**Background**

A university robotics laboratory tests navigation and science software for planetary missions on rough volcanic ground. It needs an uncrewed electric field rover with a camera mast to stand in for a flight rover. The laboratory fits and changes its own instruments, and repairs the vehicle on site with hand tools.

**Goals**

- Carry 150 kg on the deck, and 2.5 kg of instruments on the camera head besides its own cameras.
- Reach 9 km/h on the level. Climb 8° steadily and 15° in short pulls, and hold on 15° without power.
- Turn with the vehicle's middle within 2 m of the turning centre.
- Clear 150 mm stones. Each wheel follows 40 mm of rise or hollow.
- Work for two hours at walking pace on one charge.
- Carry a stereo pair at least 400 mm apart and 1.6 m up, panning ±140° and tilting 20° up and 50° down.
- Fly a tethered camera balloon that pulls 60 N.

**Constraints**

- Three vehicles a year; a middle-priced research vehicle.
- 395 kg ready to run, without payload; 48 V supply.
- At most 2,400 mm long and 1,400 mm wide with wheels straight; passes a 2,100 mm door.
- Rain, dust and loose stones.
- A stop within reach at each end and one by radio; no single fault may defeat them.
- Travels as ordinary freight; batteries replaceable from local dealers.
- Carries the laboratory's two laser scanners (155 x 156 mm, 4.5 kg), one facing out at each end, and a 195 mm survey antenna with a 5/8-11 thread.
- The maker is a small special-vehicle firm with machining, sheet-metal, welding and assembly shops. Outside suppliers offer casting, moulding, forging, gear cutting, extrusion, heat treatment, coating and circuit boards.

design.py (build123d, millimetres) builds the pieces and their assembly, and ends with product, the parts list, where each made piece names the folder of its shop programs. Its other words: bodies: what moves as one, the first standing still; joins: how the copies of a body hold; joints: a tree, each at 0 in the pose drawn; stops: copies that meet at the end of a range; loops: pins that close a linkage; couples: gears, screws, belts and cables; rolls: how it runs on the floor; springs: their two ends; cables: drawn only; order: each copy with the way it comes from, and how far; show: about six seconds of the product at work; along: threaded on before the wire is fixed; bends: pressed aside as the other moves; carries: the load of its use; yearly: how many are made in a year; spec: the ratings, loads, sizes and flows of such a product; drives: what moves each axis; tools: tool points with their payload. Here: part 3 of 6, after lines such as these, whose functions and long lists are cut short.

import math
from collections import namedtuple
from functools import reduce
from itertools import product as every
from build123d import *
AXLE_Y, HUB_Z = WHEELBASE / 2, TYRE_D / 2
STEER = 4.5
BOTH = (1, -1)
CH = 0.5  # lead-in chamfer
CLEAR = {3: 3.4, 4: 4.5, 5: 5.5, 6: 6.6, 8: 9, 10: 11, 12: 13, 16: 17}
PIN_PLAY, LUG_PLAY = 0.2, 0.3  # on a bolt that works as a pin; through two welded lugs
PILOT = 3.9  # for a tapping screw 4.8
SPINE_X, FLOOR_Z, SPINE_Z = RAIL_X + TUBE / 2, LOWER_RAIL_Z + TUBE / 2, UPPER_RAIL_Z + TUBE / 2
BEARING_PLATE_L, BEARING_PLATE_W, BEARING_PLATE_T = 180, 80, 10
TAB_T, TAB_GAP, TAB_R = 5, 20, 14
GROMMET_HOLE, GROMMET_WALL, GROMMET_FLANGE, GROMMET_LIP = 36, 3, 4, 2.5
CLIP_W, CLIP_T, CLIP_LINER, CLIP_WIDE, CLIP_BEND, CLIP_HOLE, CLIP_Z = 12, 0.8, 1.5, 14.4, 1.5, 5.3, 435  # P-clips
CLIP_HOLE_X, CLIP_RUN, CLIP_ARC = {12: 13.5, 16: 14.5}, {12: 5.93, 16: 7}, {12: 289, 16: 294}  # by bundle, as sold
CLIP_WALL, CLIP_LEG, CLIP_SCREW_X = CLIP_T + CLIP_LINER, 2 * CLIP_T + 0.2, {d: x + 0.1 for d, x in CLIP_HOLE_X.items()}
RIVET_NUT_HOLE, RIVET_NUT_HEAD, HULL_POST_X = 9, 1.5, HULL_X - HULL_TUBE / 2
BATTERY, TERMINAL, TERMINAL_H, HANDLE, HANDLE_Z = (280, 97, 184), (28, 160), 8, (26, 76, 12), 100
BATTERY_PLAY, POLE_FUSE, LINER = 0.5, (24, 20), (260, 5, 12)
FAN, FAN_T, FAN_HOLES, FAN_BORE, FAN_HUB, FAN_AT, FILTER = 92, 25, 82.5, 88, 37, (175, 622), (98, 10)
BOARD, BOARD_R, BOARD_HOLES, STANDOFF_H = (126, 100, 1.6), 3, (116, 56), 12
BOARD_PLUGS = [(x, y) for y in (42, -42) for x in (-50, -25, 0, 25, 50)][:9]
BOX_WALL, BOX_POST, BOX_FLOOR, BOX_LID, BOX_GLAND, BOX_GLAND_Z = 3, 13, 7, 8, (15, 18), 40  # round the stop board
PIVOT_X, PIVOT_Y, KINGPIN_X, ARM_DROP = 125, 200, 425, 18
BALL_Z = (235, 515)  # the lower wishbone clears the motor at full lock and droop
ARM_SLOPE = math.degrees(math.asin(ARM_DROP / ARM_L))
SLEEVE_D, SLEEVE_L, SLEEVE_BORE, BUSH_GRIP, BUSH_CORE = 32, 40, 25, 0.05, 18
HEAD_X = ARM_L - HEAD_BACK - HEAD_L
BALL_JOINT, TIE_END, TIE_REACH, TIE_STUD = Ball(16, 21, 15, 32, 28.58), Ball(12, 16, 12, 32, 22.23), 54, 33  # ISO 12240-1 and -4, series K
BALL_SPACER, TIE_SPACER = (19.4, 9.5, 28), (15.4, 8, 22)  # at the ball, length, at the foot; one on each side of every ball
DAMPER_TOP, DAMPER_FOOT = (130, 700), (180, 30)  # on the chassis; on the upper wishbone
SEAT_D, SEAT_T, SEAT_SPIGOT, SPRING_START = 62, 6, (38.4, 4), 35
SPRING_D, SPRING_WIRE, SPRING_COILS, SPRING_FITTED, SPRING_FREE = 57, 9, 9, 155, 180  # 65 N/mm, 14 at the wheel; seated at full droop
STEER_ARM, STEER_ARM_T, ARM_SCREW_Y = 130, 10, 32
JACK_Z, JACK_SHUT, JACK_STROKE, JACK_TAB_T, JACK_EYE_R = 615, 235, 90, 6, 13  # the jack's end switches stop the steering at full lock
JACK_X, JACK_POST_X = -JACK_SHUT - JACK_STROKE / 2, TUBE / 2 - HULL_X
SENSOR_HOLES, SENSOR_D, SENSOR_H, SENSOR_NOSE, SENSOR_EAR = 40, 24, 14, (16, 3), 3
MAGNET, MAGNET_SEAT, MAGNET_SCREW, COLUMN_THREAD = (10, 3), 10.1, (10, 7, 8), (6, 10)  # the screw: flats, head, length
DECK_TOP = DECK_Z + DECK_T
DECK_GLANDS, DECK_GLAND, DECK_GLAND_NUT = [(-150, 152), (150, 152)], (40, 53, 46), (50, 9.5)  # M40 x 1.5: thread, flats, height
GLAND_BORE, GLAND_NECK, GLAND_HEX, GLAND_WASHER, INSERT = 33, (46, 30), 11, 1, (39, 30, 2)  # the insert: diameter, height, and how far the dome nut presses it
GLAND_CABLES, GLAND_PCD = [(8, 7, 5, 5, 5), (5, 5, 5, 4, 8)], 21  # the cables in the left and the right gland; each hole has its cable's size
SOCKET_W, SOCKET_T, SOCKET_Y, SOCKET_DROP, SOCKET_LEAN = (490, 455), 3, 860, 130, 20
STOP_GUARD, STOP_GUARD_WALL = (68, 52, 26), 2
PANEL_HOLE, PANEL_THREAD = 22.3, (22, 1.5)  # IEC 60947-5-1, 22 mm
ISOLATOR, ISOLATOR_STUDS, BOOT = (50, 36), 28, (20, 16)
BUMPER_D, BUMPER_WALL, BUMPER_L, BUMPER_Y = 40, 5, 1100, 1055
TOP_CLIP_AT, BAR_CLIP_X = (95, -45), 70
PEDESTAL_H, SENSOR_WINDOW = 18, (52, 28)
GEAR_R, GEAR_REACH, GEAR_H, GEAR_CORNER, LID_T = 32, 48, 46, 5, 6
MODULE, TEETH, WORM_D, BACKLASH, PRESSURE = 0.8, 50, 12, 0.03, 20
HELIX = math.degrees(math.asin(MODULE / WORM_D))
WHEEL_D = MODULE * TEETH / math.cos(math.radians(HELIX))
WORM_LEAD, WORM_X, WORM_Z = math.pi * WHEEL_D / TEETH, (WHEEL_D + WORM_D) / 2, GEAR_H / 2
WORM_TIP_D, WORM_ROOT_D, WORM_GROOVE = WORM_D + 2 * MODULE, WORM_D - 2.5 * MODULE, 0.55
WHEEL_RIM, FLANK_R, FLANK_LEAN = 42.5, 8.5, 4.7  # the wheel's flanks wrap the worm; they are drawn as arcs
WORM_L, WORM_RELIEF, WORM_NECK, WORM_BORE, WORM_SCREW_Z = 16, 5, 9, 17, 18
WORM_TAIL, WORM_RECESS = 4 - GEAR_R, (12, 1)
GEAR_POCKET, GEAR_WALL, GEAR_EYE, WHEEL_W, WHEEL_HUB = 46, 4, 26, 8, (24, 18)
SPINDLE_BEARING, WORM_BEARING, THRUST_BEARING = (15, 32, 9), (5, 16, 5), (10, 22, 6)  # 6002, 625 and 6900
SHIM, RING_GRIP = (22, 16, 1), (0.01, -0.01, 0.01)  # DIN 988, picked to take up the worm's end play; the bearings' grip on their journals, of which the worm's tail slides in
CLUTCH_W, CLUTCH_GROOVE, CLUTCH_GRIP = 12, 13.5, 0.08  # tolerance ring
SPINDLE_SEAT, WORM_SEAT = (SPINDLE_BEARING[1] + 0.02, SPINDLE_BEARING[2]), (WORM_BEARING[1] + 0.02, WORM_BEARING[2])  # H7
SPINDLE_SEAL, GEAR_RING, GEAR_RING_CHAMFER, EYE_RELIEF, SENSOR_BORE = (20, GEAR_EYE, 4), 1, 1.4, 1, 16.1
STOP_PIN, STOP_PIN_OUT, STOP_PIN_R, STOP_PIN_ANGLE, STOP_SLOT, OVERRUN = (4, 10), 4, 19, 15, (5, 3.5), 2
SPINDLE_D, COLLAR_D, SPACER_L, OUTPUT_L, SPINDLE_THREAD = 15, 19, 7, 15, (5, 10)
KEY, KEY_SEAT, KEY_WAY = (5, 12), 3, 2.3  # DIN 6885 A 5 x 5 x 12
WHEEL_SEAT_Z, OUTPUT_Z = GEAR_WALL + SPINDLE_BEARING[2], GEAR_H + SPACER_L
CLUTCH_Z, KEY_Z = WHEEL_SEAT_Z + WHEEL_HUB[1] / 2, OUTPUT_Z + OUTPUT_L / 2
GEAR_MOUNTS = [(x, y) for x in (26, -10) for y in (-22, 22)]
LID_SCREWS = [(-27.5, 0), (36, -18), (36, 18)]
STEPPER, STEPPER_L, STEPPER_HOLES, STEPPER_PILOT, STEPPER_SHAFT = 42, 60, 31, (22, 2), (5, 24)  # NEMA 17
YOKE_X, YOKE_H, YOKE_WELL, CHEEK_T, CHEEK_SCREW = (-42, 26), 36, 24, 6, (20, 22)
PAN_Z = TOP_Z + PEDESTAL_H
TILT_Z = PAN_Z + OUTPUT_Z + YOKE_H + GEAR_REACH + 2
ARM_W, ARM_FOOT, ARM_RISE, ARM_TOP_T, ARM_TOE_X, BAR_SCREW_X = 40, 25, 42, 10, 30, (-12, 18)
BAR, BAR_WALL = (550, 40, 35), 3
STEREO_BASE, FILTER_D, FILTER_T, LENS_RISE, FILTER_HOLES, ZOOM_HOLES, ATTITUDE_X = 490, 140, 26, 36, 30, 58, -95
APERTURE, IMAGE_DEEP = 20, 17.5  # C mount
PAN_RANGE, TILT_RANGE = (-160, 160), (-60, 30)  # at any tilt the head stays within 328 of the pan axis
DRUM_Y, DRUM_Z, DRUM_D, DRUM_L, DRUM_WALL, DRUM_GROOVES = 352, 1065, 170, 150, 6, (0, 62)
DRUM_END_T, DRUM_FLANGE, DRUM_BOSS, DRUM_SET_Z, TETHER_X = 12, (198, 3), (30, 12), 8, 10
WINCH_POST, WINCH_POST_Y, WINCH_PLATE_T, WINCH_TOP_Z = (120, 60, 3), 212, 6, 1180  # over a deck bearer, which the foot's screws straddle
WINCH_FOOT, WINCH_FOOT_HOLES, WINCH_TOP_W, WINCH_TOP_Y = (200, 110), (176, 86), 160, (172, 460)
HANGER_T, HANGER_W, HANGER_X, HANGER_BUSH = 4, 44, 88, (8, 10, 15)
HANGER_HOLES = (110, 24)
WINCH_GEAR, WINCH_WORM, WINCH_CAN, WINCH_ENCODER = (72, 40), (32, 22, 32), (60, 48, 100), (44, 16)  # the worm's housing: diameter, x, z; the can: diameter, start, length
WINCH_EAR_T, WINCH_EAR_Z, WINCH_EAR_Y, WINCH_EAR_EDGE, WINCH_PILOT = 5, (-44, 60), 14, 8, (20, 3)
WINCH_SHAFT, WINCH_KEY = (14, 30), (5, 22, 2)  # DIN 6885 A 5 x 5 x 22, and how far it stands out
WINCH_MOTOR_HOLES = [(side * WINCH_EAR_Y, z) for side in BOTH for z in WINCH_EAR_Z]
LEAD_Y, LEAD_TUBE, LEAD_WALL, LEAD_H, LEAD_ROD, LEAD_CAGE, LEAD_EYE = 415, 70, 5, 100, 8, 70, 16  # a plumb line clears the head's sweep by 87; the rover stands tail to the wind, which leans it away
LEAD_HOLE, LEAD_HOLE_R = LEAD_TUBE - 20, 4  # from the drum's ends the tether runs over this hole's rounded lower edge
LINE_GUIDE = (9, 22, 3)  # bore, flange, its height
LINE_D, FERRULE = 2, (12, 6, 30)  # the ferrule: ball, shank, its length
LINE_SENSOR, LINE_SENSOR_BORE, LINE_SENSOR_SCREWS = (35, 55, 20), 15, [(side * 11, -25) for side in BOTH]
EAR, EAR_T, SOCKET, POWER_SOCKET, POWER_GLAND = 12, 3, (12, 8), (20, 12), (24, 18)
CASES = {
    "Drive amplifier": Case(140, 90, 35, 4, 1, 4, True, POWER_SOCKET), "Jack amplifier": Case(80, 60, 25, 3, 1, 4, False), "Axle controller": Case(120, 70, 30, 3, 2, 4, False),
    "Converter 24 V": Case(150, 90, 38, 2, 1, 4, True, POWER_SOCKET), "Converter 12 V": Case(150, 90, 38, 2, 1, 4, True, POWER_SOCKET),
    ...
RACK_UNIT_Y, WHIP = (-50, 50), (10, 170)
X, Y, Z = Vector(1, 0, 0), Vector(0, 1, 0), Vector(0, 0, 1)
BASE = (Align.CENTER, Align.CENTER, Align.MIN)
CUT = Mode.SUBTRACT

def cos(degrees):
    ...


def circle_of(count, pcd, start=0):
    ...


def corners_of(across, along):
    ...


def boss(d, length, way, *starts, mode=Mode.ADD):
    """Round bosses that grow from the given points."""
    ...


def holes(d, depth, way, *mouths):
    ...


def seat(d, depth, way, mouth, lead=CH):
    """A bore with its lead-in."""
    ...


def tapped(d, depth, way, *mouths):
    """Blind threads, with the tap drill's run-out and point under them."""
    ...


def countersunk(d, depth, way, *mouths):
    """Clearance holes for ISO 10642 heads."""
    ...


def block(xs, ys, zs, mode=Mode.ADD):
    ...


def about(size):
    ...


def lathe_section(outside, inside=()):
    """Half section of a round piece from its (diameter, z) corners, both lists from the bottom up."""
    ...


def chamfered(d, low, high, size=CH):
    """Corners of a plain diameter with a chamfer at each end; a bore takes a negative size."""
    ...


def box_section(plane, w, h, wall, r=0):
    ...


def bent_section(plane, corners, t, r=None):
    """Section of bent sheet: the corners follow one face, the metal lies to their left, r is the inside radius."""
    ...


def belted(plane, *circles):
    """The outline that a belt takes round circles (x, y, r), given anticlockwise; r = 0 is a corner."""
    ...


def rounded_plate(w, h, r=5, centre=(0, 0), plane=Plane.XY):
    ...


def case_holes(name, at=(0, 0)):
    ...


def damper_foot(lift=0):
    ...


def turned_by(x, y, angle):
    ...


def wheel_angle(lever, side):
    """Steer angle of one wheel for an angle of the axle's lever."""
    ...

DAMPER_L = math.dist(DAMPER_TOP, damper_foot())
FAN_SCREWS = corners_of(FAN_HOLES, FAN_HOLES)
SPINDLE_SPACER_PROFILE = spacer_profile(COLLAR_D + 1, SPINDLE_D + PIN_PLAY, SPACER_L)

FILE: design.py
# ---------------------------------------------------------------- pan and tilt
def gear_outline(plane=Plane.XY):
    x, y = GEAR_REACH - GEAR_CORNER, GEAR_R - GEAR_CORNER
    return belted(plane, (0, 0, GEAR_R), (x, -y, GEAR_CORNER), (x, y, GEAR_CORNER))


def sensor_window():
    with BuildSketch() as window:
        SlotOverall(*SENSOR_WINDOW)
    return window.sketch


def make_pedestal():
    with BuildPart() as pedestal:
        extrude(gear_outline(), PEDESTAL_H)
        extrude(sensor_window(), PEDESTAL_H, mode=CUT)
        holes(CLEAR[4], PEDESTAL_H, Z, *GEAR_MOUNTS)
    return pedestal.part


STEPPER_SCREWS, STEPPER_SEAT = corners_of(STEPPER_HOLES, STEPPER_HOLES), (STEPPER_PILOT[0] + 0.02, STEPPER_PILOT[1] + SHIM[2] + THRUST_BEARING[2])
WORM_SHOULDER = GEAR_R - STEPPER_SEAT[1]
WORM_ENDS = (WORM_TAIL, WORM_TAIL + WORM_BEARING[2], WORM_SHOULDER + THRUST_BEARING[2] - CH)
SPINDLE_FIT, TAIL_FIT, THRUST_FIT = (size[0] + grip for size, grip in zip((SPINDLE_BEARING, WORM_BEARING, THRUST_BEARING), RING_GRIP))
LID_SPIGOT, SPINDLE_BORE, KEY_SLOT = GEAR_POCKET - 0.04, SPINDLE_D + 0.03, (KEY[0] + 0.02, SPINDLE_D / 2 + KEY_WAY)


def make_gear_housing():
    """The spindle is the z axis; the worm lies along y, with its motor at +y."""
    with BuildPart() as housing:
        extrude(gear_outline(), GEAR_H)
        seat(GEAR_POCKET, GEAR_H - WHEEL_SEAT_Z, -Z, (0, 0, GEAR_H), GEAR_RING_CHAMFER)
        seat(*SPINDLE_SEAT, -Z, (0, 0, WHEEL_SEAT_Z))
        holes(GEAR_EYE, EYE_RELIEF, -Z, (0, 0, GEAR_WALL))
        seat(SENSOR_BORE, GEAR_WALL, Z, (0, 0, 0), GEAR_RING_CHAMFER)
        holes(WORM_BORE, GEAR_R - WORM_ENDS[1], -Y, (WORM_X, GEAR_R, WORM_Z))
        with Locations(Plane((WORM_X, WORM_ENDS[1], WORM_Z), z_dir=-Y)):
            Cone(WORM_BORE / 2, 0, 0.3 * WORM_BORE, align=BASE, mode=CUT)  # the drill's point leads the bearing in
        seat(*STEPPER_SEAT, -Y, (WORM_X, GEAR_R, WORM_Z))
        holes(*WORM_SEAT, Y, (WORM_X, WORM_TAIL, WORM_Z))
        holes(*WORM_RECESS, -Y, (WORM_X, WORM_TAIL, WORM_Z))
        tapped(3, 6, -Y, *[(WORM_X + x, GEAR_R, WORM_Z + z) for x, z in STEPPER_SCREWS])
        tapped(3, 7.5, -Z, *[(x, y, GEAR_H) for x, y in LID_SCREWS])
        tapped(3, 6, Z, *circle_of(2, SENSOR_HOLES))
        tapped(4, 8.5, Z, *GEAR_MOUNTS)
    return housing.part


STOP_PIN_AT, STOP_PIN_HOLE = turned_by(STOP_PIN_R, 0, STOP_PIN_ANGLE), STOP_PIN[1] - STOP_PIN_OUT + 1


def stop_way(low, high):
    """The way of the lid's pin in a piece that turns from low to high about z; it ends just outside that range."""
    with BuildLine() as way:
        CenterArc((0, 0), STOP_PIN_R, STOP_PIN_ANGLE - high - OVERRUN, high - low + 2 * OVERRUN)
    return way.edge()


def stop_slot(plane, ends):
    with BuildSketch(plane) as slot:
        SlotArc(stop_way(*ends), STOP_SLOT[0])
    return slot.sketch


def make_gear_lid():
    """z = 0 lies on the housing; the spigot under it holds the second bearing."""
    with BuildPart() as lid:
        extrude(gear_outline(), LID_T)
        boss(LID_SPIGOT, SPINDLE_BEARING[2], -Z, (0, 0))
        chamfer(lid.edges().group_by(Axis.Z)[0], CH)
        seat(*SPINDLE_SEAT, Z, (0, 0, -SPINDLE_BEARING[2]))
        seat(GEAR_EYE, LID_T, -Z, (0, 0, LID_T))
        holes(STOP_PIN[0], STOP_PIN_HOLE, -Z, (*STOP_PIN_AT, LID_T))
        with Locations(Plane((*STOP_PIN_AT, LID_T - STOP_PIN_HOLE), z_dir=-Z)):
            Cone(STOP_PIN[0] / 2, 0, 0.3 * STOP_PIN[0], align=BASE, mode=CUT)  # the drill's point
        countersunk(3, LID_T, -Z, *[(x, y, LID_T) for x, y in LID_SCREWS])
    return lid.part


COLLAR_Z, SPINDLE_TOP = (WHEEL_SEAT_Z + WHEEL_HUB[1], GEAR_H - SPINDLE_BEARING[2]), OUTPUT_Z + OUTPUT_L - CH
SPINDLE_OUTSIDE = [*chamfered(SPINDLE_FIT, GEAR_WALL, 0)[:2], (SPINDLE_FIT, COLLAR_Z[0]), *chamfered(COLLAR_D, *COLLAR_Z, 0.3), (SPINDLE_FIT, COLLAR_Z[1]), *chamfered(SPINDLE_FIT, 0, SPINDLE_TOP)[2:]]
CLUTCH_ENDS = [CLUTCH_Z + z for z in about(CLUTCH_W + 0.2)]


def make_spindle():
    with BuildPart() as spindle:
        revolve(lathe_section(SPINDLE_OUTSIDE), Axis.Z)
        revolve(lathe_section([(COLLAR_D, z) for z in CLUTCH_ENDS], [(CLUTCH_GROOVE, z) for z in CLUTCH_ENDS]), Axis.Z, mode=CUT)
        with BuildSketch(Plane.YZ.offset(SPINDLE_D / 2 - KEY_SEAT)):
            with Locations((0, KEY_Z)):
                SlotOverall(KEY[1], KEY[0], rotation=90)
        extrude(amount=KEY_SEAT + 1, mode=CUT)
        tapped(*SPINDLE_THREAD, -Z, (0, 0, SPINDLE_TOP))
        holes(MAGNET_SEAT, MAGNET[1], Z, (0, 0, GEAR_WALL))
    return spindle.part


def make_clutch_ring():
    """Its waves let the worm wheel drive the spindle, and slip before a push on the cameras can break a tooth."""
    with BuildPart() as ring:
        Cylinder((SPINDLE_BORE + CLUTCH_GRIP) / 2, CLUTCH_W)  # the waves' envelope
        Cylinder((CLUTCH_GROOVE - CLUTCH_GRIP) / 2, CLUTCH_W, mode=CUT)
        block((0, SPINDLE_D), about(0.8), about(CLUTCH_W), CUT)
    return ring.part


def make_spindle_spacer():
    with BuildPart() as spacer:
        revolve(lathe_section(*SPINDLE_SPACER_PROFILE), Axis.Z)
    return spacer.part


def keyed_bore(depth, plane=Plane.XY):
    """For the spindle, which enters at the plane, and its key, which lies on the plane's x axis."""
    seat(SPINDLE_BORE, depth, plane.z_dir, plane.origin)
    with BuildSketch(plane) as slot:
        Rectangle(*KEY_SLOT[::-1], align=(Align.MIN, Align.CENTER))
    extrude(slot.sketch, depth, mode=CUT)


def tooth_gap():
    """Between two involute flanks, about the x axis."""
    pitch_r = WHEEL_D / 2
    base_r = pitch_r * math.cos(math.atan(math.tan(math.radians(PRESSURE)) / cos(HELIX)))

    def involute(r):
        angle = math.acos(base_r / r)
        return math.tan(angle) - angle

    radii = (pitch_r - 1.25 * MODULE, pitch_r, pitch_r + 1.5 * MODULE)
    left, right = ([turned_by(r, 0, side * math.degrees((WORM_LEAD / 2 + BACKLASH) / WHEEL_D - involute(pitch_r) + involute(r))) for r in radii] for side in BOTH)
    with BuildSketch() as gap:
        with BuildLine():
            for flank in (left, right):
                ThreePointArc(*flank)
            for k in (0, 2):
                Line(left[k], right[k])
        make_face()
    return gap.sketch


WHEEL_HUB_Z = (WHEEL_SEAT_Z - WORM_Z, COLLAR_Z[0] - WORM_Z)
WHEEL_HUB_OUTSIDE = [(WHEEL_HUB[0] - 3, WHEEL_HUB_Z[0]), (WHEEL_HUB[0], WHEEL_HUB_Z[0] + 1.5), *chamfered(WHEEL_HUB[0], 0, WHEEL_HUB_Z[1])[2:]]


def make_worm_wheel():
    """Throated, so that it meets the worm along a line; z = 0 is the middle of its teeth."""
    with BuildPart(mode=Mode.PRIVATE) as gap:
        revolve(tooth_gap(), Axis((WHEEL_D / 2 + FLANK_R, 0, 0), Y))
    with BuildPart() as wheel:
        Cylinder(WHEEL_RIM / 2, WHEEL_W)
        Torus(WORM_X, WORM_D / 2 - MODULE, mode=CUT)
        with PolarLocations(0, TEETH, 180 / TEETH), Locations(Rot(-FLANK_LEAN, 0, 0)):
            add(gap.part, mode=CUT)
        revolve(lathe_section(WHEEL_HUB_OUTSIDE), Axis.Z)
        seat(SPINDLE_BORE, WHEEL_HUB[1], -Z, (0, 0, WHEEL_HUB_Z[1]))
    return wheel.part


WORM_CREST = WORM_L / 2 - (WORM_TIP_D - WORM_NECK) / 2  # the thread's ends are bevelled, which leaves no feather edge
WORM_OUTSIDE = [*chamfered(TAIL_FIT, WORM_ENDS[0], 0, 0.3)[:2], (TAIL_FIT, WORM_ENDS[1]), (WORM_NECK - 1.5, WORM_ENDS[1]), (WORM_NECK, WORM_ENDS[1] + 2), (WORM_NECK, -WORM_L / 2),
                (WORM_TIP_D, -WORM_CREST), (WORM_TIP_D, WORM_CREST), (WORM_NECK, WORM_L / 2), (WORM_NECK, WORM_L / 2 + WORM_RELIEF), (WORM_TIP_D, WORM_L / 2 + WORM_RELIEF),
                (WORM_TIP_D, WORM_SHOULDER), (THRUST_FIT, WORM_SHOULDER), *chamfered(THRUST_FIT, 0, WORM_ENDS[2], 0.3)[2:]]
WORM_BORE_D, WORM_SOCKET = STEPPER_SHAFT[0] + 0.02, WORM_ENDS[2] - GEAR_R + STEPPER_SHAFT[1] + 1


def make_worm():
    """Single start, right hand; z = 0 is the middle of its thread."""
    flare = WORM_GROOVE / 2 + (WORM_TIP_D + 0.4 - WORM_ROOT_D) / 2 * math.tan(math.radians(PRESSURE))
    with BuildPart(mode=Mode.PRIVATE) as groove:
        with BuildLine():
            Helix(WORM_LEAD, WORM_LEAD, WORM_D / 2)
        with BuildSketch(Plane.XZ):
            Polygon((WORM_ROOT_D / 2, -WORM_GROOVE / 2), (WORM_TIP_D / 2 + 0.2, -flare), (WORM_TIP_D / 2 + 0.2, flare), (WORM_ROOT_D / 2, WORM_GROOVE / 2), align=None)
        sweep(is_frenet=True)
    with BuildPart() as worm:
        revolve(lathe_section(WORM_OUTSIDE), Axis.Z)
        for turn in range(-4, 4):
            with Locations((0, 0, turn * WORM_LEAD)):
                add(groove.part, mode=CUT)
        holes(WORM_BORE_D, WORM_SOCKET, -Z, (0, 0, WORM_ENDS[2]))
        holes(3, WORM_TIP_D / 2, -X, (WORM_TIP_D / 2, 0, WORM_SCREW_Z))
    return worm.part


def make_stepper():
    with BuildPart() as motor:
        block(about(STEPPER), about(STEPPER), (-STEPPER_L, 0))
        chamfer(motor.edges().filter_by(Axis.Z), 4)
        boss(*STEPPER_PILOT, Z, (0, 0))
        holes(STEPPER_SHAFT[0] + 0.1, 12, -Z, (0, 0, STEPPER_PILOT[1]))
        holes(24.2, 22, -Z, (0, 0, -10))
        holes(3.2, STEPPER_L, -Z, *STEPPER_SCREWS)
        block(about(14), about(8), (-STEPPER_L - 6, -STEPPER_L))  # socket
    return motor.part


def make_stepper_rotor():
    with BuildPart() as rotor:
        boss(24, 21.8, -Z, (0, 0, -10.1))
        boss(STEPPER_SHAFT[0], STEPPER_SHAFT[1] + 11, Z, (0, 0, -11))
        block((STEPPER_SHAFT[0] / 2 - 0.5, STEPPER), about(STEPPER), (STEPPER_SHAFT[1] - 18, STEPPER_SHAFT[1]), CUT)
    return rotor.part


def yoke_outline():
    return rounded_plate(YOKE_X[1] - YOKE_X[0], 2 * GEAR_R, 4, (sum(YOKE_X) / 2, 0))


def make_yoke():
    """Sits on the pan spindle and carries the cheek."""
    with BuildPart() as yoke:
        extrude(yoke_outline(), YOKE_H)
        keyed_bore(YOKE_H)
        holes(YOKE_WELL, YOKE_H, Z, (0, 0, OUTPUT_L))
        extrude(stop_slot(Plane.XY, PAN_RANGE), STOP_SLOT[1], mode=CUT)
        tapped(5, 11, -X, *[(YOKE_X[1], side * CHEEK_SCREW[0], CHEEK_SCREW[1]) for side in BOTH])
    return yoke.part


CHEEK_DROP = TILT_Z - PAN_Z - OUTPUT_Z
CHEEK_SCREWS = [(CHEEK_DROP - CHEEK_SCREW[1], side * CHEEK_SCREW[0]) for side in BOTH]


def make_cheek():
    """Lies on the back of the tilt housing, in that housing's frame."""
    with BuildPart() as cheek:
        extrude(belted(Plane.XY, (0, 0, GEAR_R), (CHEEK_DROP - 8, 4 - GEAR_R, 4), (CHEEK_DROP - 8, GEAR_R - 4, 4)), CHEEK_T)
        extrude(sensor_window(), CHEEK_T, mode=CUT)
        holes(CLEAR[4], CHEEK_T, Z, *GEAR_MOUNTS)
        holes(CLEAR[5], CHEEK_T, Z, *CHEEK_SCREWS)
    return cheek.part


ARM_X, ARM_TOP = (YOKE_X[1] - OUTPUT_Z - OUTPUT_L, YOKE_X[1] - OUTPUT_Z), ARM_RISE + ARM_TOP_T
ARM_FACE, TILT_STOPS = Plane((ARM_X[1], 0, 0), x_dir=-Z, z_dir=-X), (-TILT_RANGE[1], -TILT_RANGE[0])


def tilt_arm_outline():
    with BuildSketch(Plane.XZ) as side:
        Polygon((ARM_X[0], -ARM_FOOT), (ARM_X[1], -ARM_FOOT), (ARM_X[1], ARM_RISE), (ARM_TOE_X, ARM_RISE), (ARM_TOE_X, ARM_TOP), (ARM_X[0], ARM_TOP), align=None)
        fillet(side.vertices().sort_by_distance((ARM_X[1], ARM_RISE, 0))[0], 9)
        fillet(side.vertices().filter_by(lambda corner: corner.Y < 0 or corner.Y > ARM_TOP - 1 or corner.X > ARM_TOE_X - 1), 2)
    return side.sketch


def make_tilt_arm():
    """The tilt axis is the x axis."""
    with BuildPart() as arm:
        extrude(tilt_arm_outline(), ARM_W / 2, both=True)
        keyed_bore(OUTPUT_L, ARM_FACE)
        extrude(stop_slot(ARM_FACE, TILT_STOPS), STOP_SLOT[1], -X, mode=CUT)
        holes(5, ARM_TOP_T, -Z, *[(x, 0, ARM_TOP) for x in BAR_SCREW_X])
    return arm.part


FILTER_SCREW_X = [side * STEREO_BASE / 2 + end * FILTER_HOLES / 2 for side in BOTH for end in BOTH]


def make_camera_bar():
    with BuildPart() as bar:
        extrude(box_section(Plane.YZ, *BAR[1:], BAR_WALL), BAR[0] / 2, both=True)
        holes(CLEAR[5], BAR_WALL, Z, *[(x, 0, -BAR[2] / 2) for x in BAR_SCREW_X])
        holes(10, BAR_WALL, -Z, *[(x, 0, BAR[2] / 2) for x in BAR_SCREW_X])  # for the key
        holes(3, BAR_WALL, -Z, *[(x, y, BAR[2] / 2) for x, y in (*circle_of(2, ZOOM_HOLES), *case_holes("Attitude sensor", (ATTITUDE_X, 0)))])
        holes(CLEAR[4], BAR_WALL, -Y, *[(x, BAR[1] / 2, 0) for x in FILTER_SCREW_X])
        holes(8, BAR_WALL, Y, *[(x, -BAR[1] / 2, 0) for x in FILTER_SCREW_X])  # for the key
        holes(PILOT, BAR_WALL, Y, (BAR_CLIP_X + CLIP_SCREW_X[12], -BAR[1] / 2, 0))
    return bar.part


def make_filter_wheel():
    """Its back lies on the bar at y = 0."""
    with BuildPart() as case:
        boss(FILTER_D, FILTER_T, Y, (0, 0, 0))
        chamfer(case.edges().filter_by(GeomType.CIRCLE), 2)
        boss(14, 3, Y, (0, FILTER_T, 0))
        holes(APERTURE, FILTER_T, Y, (0, 0, LENS_RISE))
        holes(4, 10, Y, *[(x, 0, 0) for x, _ in circle_of(2, FILTER_HOLES)])
    return case.part


def make_wide_camera():
    with BuildPart() as camera:
        block(about(48), (-70, 0), (LENS_RISE - 17, LENS_RISE + 30))
        fillet(camera.edges().filter_by(Axis.Y), 5)
        boss(*SOCKET, -Y, (0, -70, LENS_RISE))
        holes(APERTURE, IMAGE_DEEP, -Y, (0, 0, LENS_RISE))
    return camera.part


def make_wide_lens():
    with BuildPart() as lens:
        boss(44, 10, Y, (0, FILTER_T, LENS_RISE))
        holes(34, 6, -Y, (0, FILTER_T + 10, LENS_RISE))
        holes(APERTURE, 10, Y, (0, FILTER_T, LENS_RISE))
    return lens.part


def make_zoom_camera():
    """Its foot lies on the bar at z = 0."""
    with BuildPart() as camera:
        block(about(44), (-65, 25), (0, 44))
        fillet(camera.edges().filter_by(Axis.Y).group_by(Axis.Z)[-1], 5)
        block(about(ZOOM_HOLES + 12), about(BAR[1] - 10), (0, EAR_T))
        boss(64, 55, Y, (0, 25, 16))
        boss(*SOCKET, -Y, (0, -65, 22))
        holes(CLEAR[3], EAR_T, Z, *circle_of(2, ZOOM_HOLES))
    return camera.part


def make_zoom_lens():
    with BuildPart() as lens:
        boss(80, 40, Y, (0, 80, 16))
        holes(72, 30, -Y, (0, 120, 16))
    return lens.part


# ---------------------------------------------------------------- tether winch
def make_winch_foot():
    with BuildPart() as foot:
        extrude(rounded_plate(*WINCH_FOOT), WINCH_PLATE_T)
        holes(CLEAR[4], WINCH_PLATE_T, Z, *corners_of(*WINCH_FOOT_HOLES))
        holes(10, WINCH_PLATE_T, Z, (0, 0))  # vent
    return foot.part


def make_winch_post():
    with BuildPart() as post:
        extrude(box_section(Plane.XY, *WINCH_POST), WINCH_TOP_Z - DECK_TOP - WINCH_PLATE_T)
    return post.part


def make_winch_top():
    with BuildPart() as top:
        extrude(rounded_plate(WINCH_TOP_W, WINCH_TOP_Y[1] - WINCH_TOP_Y[0], 10, (0, sum(WINCH_TOP_Y) / 2)), WINCH_PLATE_T)
        holes(LEAD_HOLE, WINCH_PLATE_T, Z, (0, LEAD_Y))
        fillet(top.faces().sort_by(Axis.Z)[0].inner_wires()[0].edges(), LEAD_HOLE_R)
        holes(CLEAR[4], WINCH_PLATE_T, Z, *[(x, DRUM_Y + y) for x, y in corners_of(*HANGER_HOLES)])
    return top.part


def make_fairlead_tube():
    with BuildPart() as tube:
        extrude(box_section(Plane.XY, LEAD_TUBE, LEAD_TUBE, LEAD_WALL), LEAD_H)
    return tube.part


def make_fairlead_rod():
    with BuildPart() as rod:
        boss(LEAD_ROD, LEAD_CAGE, Z, (0, 0))
    return rod.part


def make_fairlead_eye():
    with BuildPart() as eye:
        extrude(rounded_plate(LEAD_TUBE + 4, LEAD_TUBE + 4), WINCH_PLATE_T)
        holes(LEAD_EYE, WINCH_PLATE_T, Z, (0, 0))
        holes(CLEAR[4], WINCH_PLATE_T, Z, *LINE_SENSOR_SCREWS)
    return eye.part


def make_line_guide():
    """Its polished throat keeps the tether off the plate's edge; its flange lies on z = 0."""
    bore, flange, high = LINE_GUIDE
    with BuildPart() as guide:
        boss(LEAD_EYE - 0.3, WINCH_PLATE_T - CH, -Z, (0, 0))
        boss(flange, high, Z, (0, 0))
        holes(bore, 2 * WINCH_PLATE_T, -Z, (0, 0, high))
        fillet(guide.edges().filter_by(GeomType.CIRCLE).filter_by(lambda edge: edge.radius < bore / 2 + 0.01), high)
    return guide.part


def make_line_sensor():
    """Its top is z = 0, and the line runs through its ring."""
    w, long, high = LINE_SENSOR
    with BuildPart() as sensor:
        extrude(rounded_plate(w, long, 3, (0, (w - long) / 2)), -high)
        boss(*SOCKET, -Y, (0, w / 2 - long, -high / 2))
        holes(LINE_SENSOR_BORE, high, -Z, (0, 0))
        holes(4, 8, -Z, *LINE_SENSOR_SCREWS)
    return sensor.part


FERRULE_RISE = math.sqrt((FERRULE[0] / 2 + LINE_GUIDE[2]) ** 2 - (LINE_GUIDE[0] / 2 + LINE_GUIDE[2]) ** 2)


def make_line_ferrule():
    """Ends the tether: its shank trips the sensor before its ball comes down on the guide."""
    with BuildPart() as ferrule:
        Sphere(FERRULE[0] / 2)
        boss(*FERRULE[1:], -Z, (0, 0))
        Cylinder(LINE_D / 2, 2 * FERRULE[2], mode=CUT)
    return ferrule.part


def make_winch_hanger():
    """The drum's axis is the x axis; the motor's leg is the longer one."""
    top, r = WINCH_TOP_Z - DRUM_Z - HANGER_T, HANGER_W / 2
    with BuildPart() as hanger:
        extrude(bent_section(Plane.XZ, [(-HANGER_X, 0), (-HANGER_X, top), (HANGER_X, top), (HANGER_X, WINCH_EAR_Z[0] - WINCH_EAR_EDGE)], HANGER_T, 5), r, both=True)
        boss(HANGER_W, HANGER_T, -X, (-HANGER_X, 0, 0))
        fillet(hanger.edges().filter_by(Axis.X).group_by(Axis.Z)[0], WINCH_EAR_EDGE)
        holes(4, HANGER_T, Z, *[(x, y, top) for x, y in corners_of(*HANGER_HOLES)])
        holes(HANGER_BUSH[1], HANGER_T, -X, (-HANGER_X, 0, 0))
        holes(WINCH_PILOT[0] + PIN_PLAY, HANGER_T, X, (HANGER_X, 0, 0))
        holes(5, HANGER_T, X, *[(HANGER_X, y, z) for y, z in WINCH_MOTOR_HOLES])
    return hanger.part


DRUM_BORE, DRUM_GROOVE = DRUM_D - 2 * DRUM_WALL, (4, 2)
DRUM_SCREW_Z, DRUM_SHAFT_BORE, DRUM_PIN_THREAD = (DRUM_L - DRUM_END_T) / 2, WINCH_SHAFT[0] + 0.02, 6

DRUM_KEYWAY = (WINCH_KEY[0] + 0.02, WINCH_SHAFT[0] / 2 + KEY_WAY)
DRUM_OUTSIDE, DRUM_INSIDE = chamfered(DRUM_D, *about(DRUM_L), 1), chamfered(DRUM_BORE, *about(DRUM_L), -CH)


def make_drum():
    with BuildPart() as drum:
        revolve(lathe_section(DRUM_OUTSIDE, DRUM_INSIDE), Axis.Z)
        for z in DRUM_GROOVES:
            revolve(lathe_section([(DRUM_D + 2, -z - DRUM_GROOVE[0] / 2), (DRUM_D + 2, -z + DRUM_GROOVE[0] / 2)],
                                  [(DRUM_D - 2 * DRUM_GROOVE[1], -z - DRUM_GROOVE[0] / 2), (DRUM_D - 2 * DRUM_GROOVE[1], -z + DRUM_GROOVE[0] / 2)]), Axis.Z, mode=CUT)
        holes(CLEAR[4], DRUM_D, X, *[(-DRUM_D / 2, 0, end * DRUM_SCREW_Z) for end in BOTH])
        holes(CLEAR[4], DRUM_WALL + 1, -Y, (0, DRUM_D / 2, TETHER_X))  # the tether is knotted inside
    return drum.part


DRUM_END_OUTSIDE = [*chamfered(DRUM_BORE - 0.1, -DRUM_END_T, 0)[:2], (DRUM_BORE - 0.1, 0), *chamfered(DRUM_FLANGE[0], 0, DRUM_FLANGE[1], 0.8), (DRUM_BOSS[0], DRUM_FLANGE[1]),
                    *chamfered(DRUM_BOSS[0], 0, DRUM_BOSS[1])[2:]]


def drum_end(driven):
    """Its flange keeps the line on the drum."""
    with BuildPart() as end:
        revolve(lathe_section(DRUM_END_OUTSIDE), Axis.Z)
        for side in BOTH:
            tapped(4, 10, X * -side, (side * (DRUM_BORE - 0.1) / 2, 0, -DRUM_END_T / 2))
        holes(DRUM_SHAFT_BORE if driven else DRUM_PIN_THREAD, DRUM_END_T + DRUM_BOSS[1], -Z, (0, 0, DRUM_BOSS[1]))
        if driven:
            block((0, DRUM_KEYWAY[1]), about(DRUM_KEYWAY[0]), (-DRUM_END_T, DRUM_BOSS[1]), CUT)
            holes(4, DRUM_BOSS[0] / 2, -X, (DRUM_BOSS[0] / 2, 0, DRUM_SET_Z))
    return end.part


def make_driven_end():
    return drum_end(True)


def make_idle_end():
    return drum_end(False)


def make_winch_gearbox():
    """Its face is x = 0, the shaft points along -x, and the worm lies over it."""
    d, x, z = WINCH_WORM
    ear_span = WINCH_EAR_Z[1] - WINCH_EAR_Z[0] + 2 * WINCH_EAR_EDGE
    with BuildPart() as case:
        boss(*WINCH_GEAR, X, (0, 0, 0))
        fillet(case.edges().group_by(Axis.X)[-1], 4)
        extrude(rounded_plate(HANGER_W, ear_span, WINCH_EAR_EDGE, (0, sum(WINCH_EAR_Z) / 2), Plane.YZ), WINCH_EAR_T)
        boss(d, WINCH_CAN[1] + d, Y, (x, -WINCH_CAN[1], z))
        boss(WINCH_CAN[0] + 2, 8, Y, (x, -WINCH_CAN[1], z))
        boss(*WINCH_PILOT, -X, (0, 0, 0))
        holes(WINCH_SHAFT[0] + 0.1, WINCH_GEAR[1], X, (-WINCH_PILOT[1], 0, 0))
        holes(2 * WINCH_SHAFT[0] + 0.1, 10.1, X, (x - 5.05, 0, 0))
        holes(CLEAR[5], WINCH_EAR_T, X, *[(0, *at) for at in WINCH_MOTOR_HOLES])
    return case.part


def make_winch_motor():
    """The can, with the encoder and the socket at its end; z = 0 lies on the gearbox."""
    d, _, length = WINCH_CAN
    with BuildPart() as motor:
        boss(d, length, Z, (0, 0))
        fillet(motor.edges().group_by(Axis.Z)[-1], 5)
        boss(*WINCH_ENCODER, Z, (0, 0, length))
        boss(*SOCKET, Z, (0, 0, length + WINCH_ENCODER[1]))
    return motor.part


def make_winch_shaft():
    (d, out), (w, long, proud) = WINCH_SHAFT, WINCH_KEY
    with BuildPart() as shaft:  # with its key and the hub of its worm wheel
        boss(d, out + WINCH_GEAR[1] - 4, X, (-out, 0, 0))
        boss(2 * d, 10, X, (WINCH_WORM[1] - 5, 0, 0))
        with BuildSketch():
            with Locations((2 - out + long / 2, 0)):
                SlotOverall(long, w)
        extrude(amount=-d / 2 - proud)
    return shaft.part


# ---------------------------------------------------------------- bought electrics
def sockets_of(case):
    pitch = (case.length - 2 * EAR) / case.sockets
    return [((k + 0.5 - case.sockets / 2) * pitch, (row + 0.5 - case.rows / 2) * case.width / 2, case.height) for row in range(case.rows) for k in range(case.sockets)]


def ears(case):
    extrude(rounded_plate(case.length, case.width - 10, 3), EAR_T)
    holes(CLEAR[case.screw], EAR_T, Z, *circle_of(2, case.length - EAR))


def make_case(case):
    """A closed unit with two screw ears, and keyed sockets on its lid."""
    body = case.length - 2 * EAR
    with BuildPart() as unit:
        extrude(rounded_plate(body, case.width, 4), case.height)
        chamfer(unit.edges().group_by(Axis.Z)[-1], 1.5)
        for share in (0.25, 0.4, 0.55, 0.7) if case.fins else ():
            for side in BOTH:
                block(about(body - 16), (side * (case.width / 2 - 3), side * case.width), (share * case.height, (share + 0.07) * case.height), CUT)
        ears(case)
        boss(*case.plug, Z, *sockets_of(case))
    return unit.part


COIL_LEAD = Vector(0, -CASES["Contactor"].width / 2 - 4, CASES["Contactor"].height - 10)


def make_contactor():
    """A sealed can with two booted M8 studs; the leads of its coil and mirror contact leave at the side."""
    case = CASES["Contactor"]
    with BuildPart() as can:
        boss(case.width, case.height, Z, (0, 0))
        ears(case)
        boss(*case.plug, Z, *sockets_of(case))
        boss(8, -COIL_LEAD.Y, -Y, (0, 0, COIL_LEAD.Z))
    return can.part


STOP_BOX = CASES["Stop box"]
BOX_L = STOP_BOX.length - 2 * EAR
BOX_SCREWS = corners_of(BOX_L - BOX_POST, STOP_BOX.width - BOX_POST)


def make_stop_box():
    """Each of the board's cables leaves by a gland beside its plug."""
    with BuildPart() as box:
        extrude(rounded_plate(BOX_L, STOP_BOX.width, 4), STOP_BOX.height)
        ears(STOP_BOX)
        with BuildSketch(Plane.XY.offset(BOX_WALL)):
            Rectangle(BOX_L - 2 * BOX_WALL, STOP_BOX.width - 2 * BOX_WALL)
            with Locations(*BOX_SCREWS):
                Rectangle(BOX_POST, BOX_POST, mode=CUT)
        extrude(amount=STOP_BOX.height, mode=CUT)
        boss(8, BOX_FLOOR, Z, *corners_of(*BOARD_HOLES))
        holes(3, 6.5, -Z, *[(x, y, BOX_FLOOR) for x, y in corners_of(*BOARD_HOLES)])
        holes(4, 10, -Z, *[(x, y, STOP_BOX.height) for x, y in BOX_SCREWS])
        for x, y in BOARD_PLUGS:
            out = Y * math.copysign(1, y)
            wall = Vector(x, 0, BOX_GLAND_Z) + out * STOP_BOX.width / 2
            boss(*BOX_GLAND, out, wall)
            holes(5.2, BOX_WALL + BOX_GLAND[1], out, wall - out * BOX_WALL)
    return box.part


def make_stop_box_lid():
    with BuildPart() as lid:  # with its poured gasket
        extrude(rounded_plate(BOX_L, STOP_BOX.width, 4), BOX_LID)
        chamfer(lid.edges().group_by(Axis.Z)[-1], 1.5)
        holes(CLEAR[4], BOX_LID, Z, *BOX_SCREWS)
    return lid.part


def make_fan():
    """Blows towards +z; frame and rotor as one"""
    with BuildPart() as fan:
        extrude(rounded_plate(FAN, FAN, 4), FAN_T)
        holes(FAN_BORE, FAN_T, Z, (0, 0))
        holes(4.3, FAN_T, Z, *FAN_SCREWS)
        boss(FAN_HUB, FAN_T - 1, Z, (0, 0, 1))
        with Locations((0, 0, FAN_T - 1.5)), PolarLocations(0, 2):
            Box(FAN_BORE + 1, 4, 3)
            Box(4, FAN_BORE + 1, 3)
        with PolarLocations(FAN_BORE / 3, 7), Locations(Location((0, 0, FAN_T / 2 - 1.5), (40, 0, 0))):
            Box(FAN_BORE / 3 - 4, 20, 1.2)
    return fan.part


def make_air_filter():
    side, deep = FILTER
    with BuildPart() as grille:  # the mat behind its slats is left out
        extrude(rounded_plate(side, side, 6), deep)
        holes(FAN_BORE, deep, Z, (0, 0))
        with Locations((0, 0, deep - 1)), GridLocations(0, 10, 1, 8):
            Box(side - 4, 2, 2)
        holes(4, deep - 1, Z, *FAN_SCREWS)
    return grille.part


GLAND_HOLES = circle_of(len(GLAND_CABLES[0]), GLAND_PCD, 90)


def make_deck_gland():
    """Stands clear of the water on the deck; the cables' plugs pass through its bore."""
    thread, flats, _ = DECK_GLAND
    with BuildPart() as gland:
        boss(thread, 15, -Z, (0, 0, GLAND_WASHER))
        hexagon(flats, GLAND_WASHER, GLAND_HEX)
        boss(GLAND_NECK[0], GLAND_NECK[1] - GLAND_HEX, Z, (0, 0, GLAND_HEX))
        holes(GLAND_BORE, 2 * GLAND_NECK[1], -Z, (0, 0, GLAND_NECK[1]))
        seat(INSERT[0], GLAND_NECK[1] - GLAND_HEX, -Z, (0, 0, GLAND_NECK[1]))
    return gland.part


def make_gland_dome():
    """Squeezes the insert on to the cables, which seals and grips them."""
    _, flats, high = DECK_GLAND
    with BuildPart() as nut:
        boss(flats - 2, high - GLAND_NECK[1], Z, (0, 0, GLAND_NECK[1]))
        fillet(nut.edges().group_by(Axis.Z)[-1], 8)
        hexagon(flats, GLAND_HEX + 3, GLAND_NECK[1])
        holes(GLAND_NECK[0], GLAND_NECK[1] + 2, Z, (0, 0))
        holes(INSERT[0], GLAND_HEX + INSERT[1] - INSERT[2], Z, (0, 0))
        holes(GLAND_BORE, high, Z, (0, 0))
    return nut.part


def make_gland_insert(sizes):
    """Each hole is slit to the rim, so that a cable goes in with its plug on."""
    with BuildPart() as insert:  # the slits are pressed shut
        boss(*INSERT[:2], Z, (0, 0))
        for d, at in zip(sizes, GLAND_HOLES):
            holes(d, INSERT[1], Z, at)
    return insert.part


def make_whip():
    with BuildPart() as whip:
        revolve(lathe_section([(SOCKET[0], 0), (SOCKET[0], 25), (WHIP[0], 30), (WHIP[0] - 2, WHIP[1] - 2), (WHIP[0] - 5, WHIP[1])]), Axis.Z)
    return whip.part


POLE_SPOTS = [Vector(BATTERY[0] / 2 + TERMINAL_H, side * TERMINAL[0], TERMINAL[1]) for side in BOTH]  # plus, minus


def make_battery():
    """Its terminals and its handle face the door, at +x."""
    long, w, high = BATTERY
    with BuildPart() as battery:
        extrude(rounded_plate(long, w, 6), high)
        chamfer(battery.edges().group_by(Axis.Z)[0], 3)
        boss(16, TERMINAL_H, -X, *POLE_SPOTS)
        holes(6, 10, -X, POLE_SPOTS[0])
        with BuildSketch(Plane((long / 2, 0, HANDLE_Z))):
            RectangleRounded(2 * HANDLE[0], HANDLE[1], 6)
            Rectangle(2 * HANDLE[0] - 10, HANDLE[1] - 10, mode=CUT)
        extrude(amount=HANDLE[2])
    return battery.part


def make_pole_fuse():
    """Sits on a string's plus pole, so that no lead is unfused."""
    with BuildPart() as fuse:
        boss(*POLE_FUSE, Z, (0, 0))
        revolve(lathe_section(shank(6, 8)), Axis.Z)
    return fuse.part


def panel_neck():
    boss(PANEL_THREAD[0], 14, -Z, (0, 0))
    boss(20, 44, -Z, (0, 0))


def make_stop_button():
    with BuildPart() as body:
        panel_neck()
        boss(29.5, 11, Z, (0, 0))
    return body.part


def make_stop_guard():
    """Lies under the tail's stop button, whose mushroom stands above its walls."""
    w, high, deep = STOP_GUARD
    with BuildPart() as guard:
        extrude(rounded_plate(w, high), deep)
        offset(amount=-STOP_GUARD_WALL, openings=guard.faces().sort_by(Axis.Z)[-1])
        holes(PANEL_HOLE, STOP_GUARD_WALL, Z, (0, 0))
    return guard.part


def make_stop_mushroom():
    with BuildPart() as head:
        revolve(lathe_section([(20, 11), (20, 20), (40, 22), (40, 33), (32, 38), (12, 39)]), Axis.Z)
    return head.part


def make_isolator():
    """Comes through the plate from behind; the plate's face is z = 0."""
    with BuildPart() as switch:
        boss(*ISOLATOR, -Z, (0, 0, -SOCKET_T))
        boss(*BOOT, -Z, *[(x, y, -SOCKET_T - ISOLATOR[1]) for x, y in circle_of(2, ISOLATOR_STUDS, 90)])
        boss(PANEL_THREAD[0], SOCKET_T + 8, Z, (0, 0, -SOCKET_T))
        block(about(8), about(18), (8, 26))
    return switch.part


def make_charge_socket():
    with BuildPart() as socket:
        panel_neck()
        extrude(rounded_plate(50, 30), 10)
        boss(26, 20, Z, (0, 0))
    return socket.part


# ---------------------------------------------------------------- standard parts
CAP_HEAD = {3: (5.5, 2.5), 4: (7, 3), 5: (8.5, 4), 6: (10, 5), 8: (13, 6), 10: (16, 8), 12: (18, 10), 16: (24, 14)}  # head, key
BUTTON_HEAD = {4: (7.6, 2.2, 2.5), 4.8: (9.5, 3.7, 3), 6: (10.5, 3.3, 4)}  # head, height, key
SHOULDER = {8: (6, 11, 13, 5.5), 10: (8, 13, 16, 7)}  # ISO 7379: thread, its length, head, height
WASHERS = {8: (16, 8.4, 1.6), 10: (20, 10.5, 2), 12: (24, 13, 2.5)}  # outside, bore, thickness
NUTS = {5: (8, 4.7), 6: (10, 5.2), 8: (13, 6.8), 10: (16, 8.4), 12: (18, 10.8), 16: (24, 14.8)}  # flats, height


def hexagon(flats, low, high, mode=Mode.ADD):
    with BuildSketch(Plane.XY.offset(low)) as section:
        RegularPolygon(flats / 2, 6, major_radius=False)
    extrude(section.sketch, high - low, mode=mode)


def shank(d, length):
    return [(d - 1.2, -length), (d, 0.6 - length), (d, 0)]


def make_cap_screw(d, length):
    head, key = CAP_HEAD[d]
    with BuildPart() as screw:
        revolve(lathe_section([*shank(d, length), (head, 0), (head, 0.9 * d), (head - 0.2 * d, d)]), Axis.Z)
        hexagon(key, 0.45 * d, d, CUT)
    return screw.part


def make_button_screw(d, length):
    head, high, key = BUTTON_HEAD[d]
    with BuildPart() as screw:
        revolve(lathe_section([*shank(d, length), (head, 0), (head, 0.15 * high), (0.8 * head, 0.65 * high), (0.5 * head, high)]), Axis.Z)
        hexagon(key, 0.4 * high, high, CUT)
    return screw.part


def make_countersunk_screw(d, length):
    with BuildPart() as screw:
        revolve(lathe_section([*shank(d, length)[:2], (d, -0.62 * d), (2.24 * d, 0)]), Axis.Z)
        hexagon(d / 2 + 0.5, -0.45 * d, 0, CUT)
    return screw.part


def make_hex_bolt(d, length):
    with BuildPart() as bolt:
        revolve(lathe_section(shank(d, length)), Axis.Z)
        hexagon(NUTS[d][0], 0, {6: 4, 8: 5.3, 10: 6.4, 12: 7.5}[d])
    return bolt.part


def make_set_screw(d, length):
    with BuildPart() as screw:
        revolve(lathe_section(shank(d, length)), Axis.Z)
        hexagon(d / 2, -d / 2, 0, CUT)
    return screw.part


def make_shoulder_screw(d, length):
    """The shoulder's end is z = 0."""
    thread, tail, head, high = SHOULDER[d]
    with BuildPart() as screw:
        revolve(lathe_section([*shank(thread, tail), (d - 0.03, 0), (d - 0.03, length), (head, length), (head, length + high)]), Axis.Z)
        hexagon(d / 2, length + 0.4 * high, length + high, CUT)
    return screw.part


def make_lock_nut(d):
    flats, high = NUTS[d]
    with BuildPart() as nut:
        hexagon(flats, 0, high)
        boss(0.92 * flats, high + 0.3 * d, Z, (0, 0))
        holes(d, 2 * high, Z, (0, 0))
    return nut.part


def make_thin_nut(d, flats, high):
    with BuildPart() as nut:
        hexagon(flats, 0, high)
        holes(d, high, Z, (0, 0))
    return nut.part


def make_ring(outer, bore, high):
    with BuildPart() as ring:
        boss(outer, high, Z, (0, 0))
        if bore:
            holes(bore, high, Z, (0, 0))
    return ring.part


def make_race(size, outer):
    bore, outside, width = size
    parting = bore + 0.32 * (outside - bore)
    return make_ring(outside, parting + 0.1, width) if outer else make_ring(parting, bore, width)


def make_key():
    with BuildPart() as key:
        with BuildSketch(Plane.YZ):
            SlotOverall(KEY[1], KEY[0], rotation=90)
        extrude(amount=KEY[0])
    return key.part


def make_o_ring(bore, cord):
    with BuildPart() as ring:
        Torus((bore + cord) / 2, cord / 2)
    return ring.part


def make_rivet_nut():
    with BuildPart() as nut:
        revolve(lathe_section([(RIVET_NUT_HOLE - 0.1, -14), (RIVET_NUT_HOLE - 0.1, 0), (13, 0), (13, RIVET_NUT_HEAD)], [(6, -14), (6, -7.5), (7.2, -7.5), (7.2, RIVET_NUT_HEAD)]), Axis.Z)
    return nut.part


def make_standoff():
    with BuildPart() as standoff:
        hexagon(5.5, 0, STANDOFF_H)
        revolve(lathe_section(shank(3, 6)), Axis.Z)
        holes(3, 7, -Z, (0, 0, STANDOFF_H))
    return standoff.part


def make_grommet(panel, hole=GROMMET_HOLE):
    bore, flange = hole - 2 * GROMMET_WALL, hole + 2 * GROMMET_FLANGE
    with BuildPart() as grommet:
        revolve(lathe_section([(hole + 1, -GROMMET_LIP), (hole + 3, 0), (hole, 0), (hole, panel), (flange, panel), (flange - 3, panel + GROMMET_LIP)],
                              [(bore, -GROMMET_LIP), (bore, panel + GROMMET_LIP)]), Axis.Z)
    return grommet.part


def make_blind_grommet(panel, hole):
    with BuildPart() as plug:
        revolve(lathe_section([(hole + 1, -GROMMET_LIP), (hole + 3, 0), (hole, 0), (hole, panel), (hole + 6, panel), (hole + 4, panel + 1.5), (0, panel + 1.5)],
                              [(hole - 4, -GROMMET_LIP), (hole - 4, panel), (0, panel)]), Axis.Z)
    return plug.part


def make_threaded_rod(d, length):
    with BuildPart() as rod:
        revolve(lathe_section(shank(d, length)), Axis.Z)
    return rod.part


def make_dowel(d, length):
    with BuildPart() as pin:
        revolve(lathe_section(chamfered(d + 0.01, 0, length, 0.4)), Axis.Z)
    return pin.part


def make_p_clip(d):
    """The cables run along y, above the origin."""
    loop, bend = d / 2 + CLIP_LINER + CLIP_T / 2, CLIP_BEND + CLIP_T / 2
    centre, upper, end = loop + CLIP_T / 2, CLIP_LEG - CLIP_T / 2, CLIP_HOLE_X[d] + CLIP_W / 2
    fall = math.degrees(math.asin((centre - upper - bend) / (loop + bend)))
    knee = (loop + bend) * cos(fall)
    with BuildPart() as band:
        with BuildLine(Plane.XZ) as path:
            Line((end, CLIP_T / 2), (0, CLIP_T / 2))
            CenterArc((0, centre), loop, -90, -270 - fall)
            CenterArc((knee, upper + bend), bend, 180 - fall, 90 + fall)
            Line((knee, upper), (end, upper))
        with BuildSketch(Plane((end, 0, CLIP_T / 2), x_dir=Y, z_dir=-X)):
            Rectangle(CLIP_W, CLIP_T)
        sweep(path=path.line)
        holes(CLIP_HOLE, CLIP_LEG, Z, (CLIP_HOLE_X[d], 0))
        fillet(band.edges().filter_by(Axis.Z).group_by(Axis.X)[-1], 0.4 * CLIP_W)
    return band.part


def make_clip_liner(d):
    with BuildPart() as liner:
        with BuildSketch(Plane.YZ) as channel:
            with Locations((0, (CLIP_WALL - CLIP_T) / 2)):
                Rectangle(CLIP_WIDE, CLIP_WALL + CLIP_T)
            with Locations((0, CLIP_T / 2)):
                Rectangle(CLIP_W + 0.1, CLIP_T + 0.1, mode=CUT)
            with Locations((0, -0.5)):
                Rectangle(CLIP_W - 4, 1.2, mode=CUT)
        extrude(amount=CLIP_RUN[d])
        revolve(channel.sketch, Axis((0, 0, d / 2 + CLIP_WALL), Y), CLIP_ARC[d])
        split(bisect_by=Plane.XY)  # the screw presses the lips flat
    return liner.part


def make_flanged_bush():
    bore, outer, flange = HANGER_BUSH
    with BuildPart() as bush:
        revolve(lathe_section([(outer + BUSH_GRIP, -4.5), (outer + BUSH_GRIP, 0), (flange, 0), (flange, 1)], [(bore, -4.5), (bore, 1)]), Axis.Z)
    return bush.part


def make_tube_plug():
    bore = BUMPER_D - 2 * BUMPER_WALL
    with BuildPart() as plug:
        revolve(lathe_section([(bore - 2, -14), (bore + 0.04, -12), (bore + 0.04, 0), (BUMPER_D, 0), (BUMPER_D, 2), (BUMPER_D - 6, 4), (0, 4)], [(bore - 5, -14), (bore - 5, 1), (0, 1)]), Axis.Z)
    return plug.part


# ---------------------------------------------------------------- frames
def facing(point, way, x_dir=None):
    """A frame whose z points along way: a screw's head, or a nut's free end."""
    return Plane(point, x_dir=x_dir, z_dir=way).location


def all_facing(way, points):
    return [facing(point, way) for point in points]


def spot(frame, x=0, y=0, z=0):
    return (frame * Pos(x, y, z)).position


def heading(frame, way):
    return spot(frame, *way) - frame.position


def copies(piece, *levels):
    """The piece in every frame of the first level, within each in every frame of the next, and so on."""
    return [reduce(lambda a, b: a * b, frames) * piece for frames in every(*[level if isinstance(level, list) else [level] for level in levels])]


HOME, FLIP = Location(), Rot(180, 0, 0)
ENDS = [HOME, Rot(0, 0, 180)]  # nose, tail
TAIL = ENDS[1]
AXLES = [end * Pos(0, AXLE_Y, 0) for end in ENDS]
LEVERS = [STEER, -STEER]
COLUMNS = [axle * Rot(0, 0, lever) for axle, lever in zip(AXLES, LEVERS)]
JACK_PINS = [spot(column, 0, -STEER_ARM, JACK_Z) for column in COLUMNS]
JACKS = [facing(spot(axle, JACK_X, -STEER_ARM, JACK_Z), Z, pin - spot(axle, JACK_X, -STEER_ARM, JACK_Z)) for axle, pin in zip(AXLES, JACK_PINS)]
JACK_RODS = [facing(pin, Z, heading(jack, X)) for jack, pin in zip(JACKS, JACK_PINS)]
JACK_EYES = [frame for pair in zip(JACKS, JACK_RODS) for frame in pair]
COLUMN_BEARINGS = [Pos(0, 0, FLOOR_Z + BEARING_PLATE_T), Pos(0, 0, SPINE_Z) * FLIP]
STEERING_SENSOR = Pos(0, 0, SPINE_Z + BEARING_PLATE_T)

CORNERS = list(every((0, 1), BOTH))  # axle, and side as seen towards that axle's bumper
SIDES = [AXLES[a] * Rot(0, 0, 90 - 90 * side) for a, side in CORNERS]
KNUCKLES = [frame * Pos(KINGPIN_X, 0, 0) * Rot(0, 0, wheel_angle(LEVERS[a], side)) for frame, (a, side) in zip(SIDES, CORNERS)]
DRIVES = [knuckle * facing((0, 0, HUB_Z), X, Y) for knuckle in KNUCKLES]
ARMS = [frame * Pos(PIVOT_X, 0, z + ARM_DROP) * Rot(0, ARM_SLOPE, 0) for frame in SIDES for z in BALL_Z]  # lower, upper
HEADS = [arm * (HOME if k % 2 else FLIP) * Pos(HEAD_X, 0, 0) for k, arm in enumerate(ARMS)]  # each shoulder faces its bolt's head
PIVOTS = [facing((0, end * PIVOT_Y, 0), Y * end, X) for end in BOTH]
KINGPIN_BALLS = [Pos(0, 0, BALL_Z[0]) * FLIP, Pos(0, 0, BALL_Z[1])]
KINGPIN_SEAT, TIE_SEAT = BALL_JOINT.ball_w / 2 + BALL_SPACER[1], TIE_END.ball_w / 2 + TIE_SPACER[1]  # from a ball's centre to its spacers' feet
DAMPERS = [frame * facing((DAMPER_TOP[0], 0, DAMPER_TOP[1]), Vector(damper_foot()[0] - DAMPER_TOP[0], 0, damper_foot()[1] - DAMPER_TOP[1]),
                          Vector(damper_foot()[1] - DAMPER_TOP[1], 0, DAMPER_TOP[0] - damper_foot()[0])) for frame in SIDES]
SPRING_SEAT = Pos(0, 0, SPRING_START + SPRING_FITTED) * FLIP
DAMPER_EYES = [facing((0, 0, z), Y) for z in (0, DAMPER_L)]
TAB_PAIR = [facing((0, y, 0), -Y, X) for y in (TAB_GAP / 2 + TAB_T, -TAB_GAP / 2)]
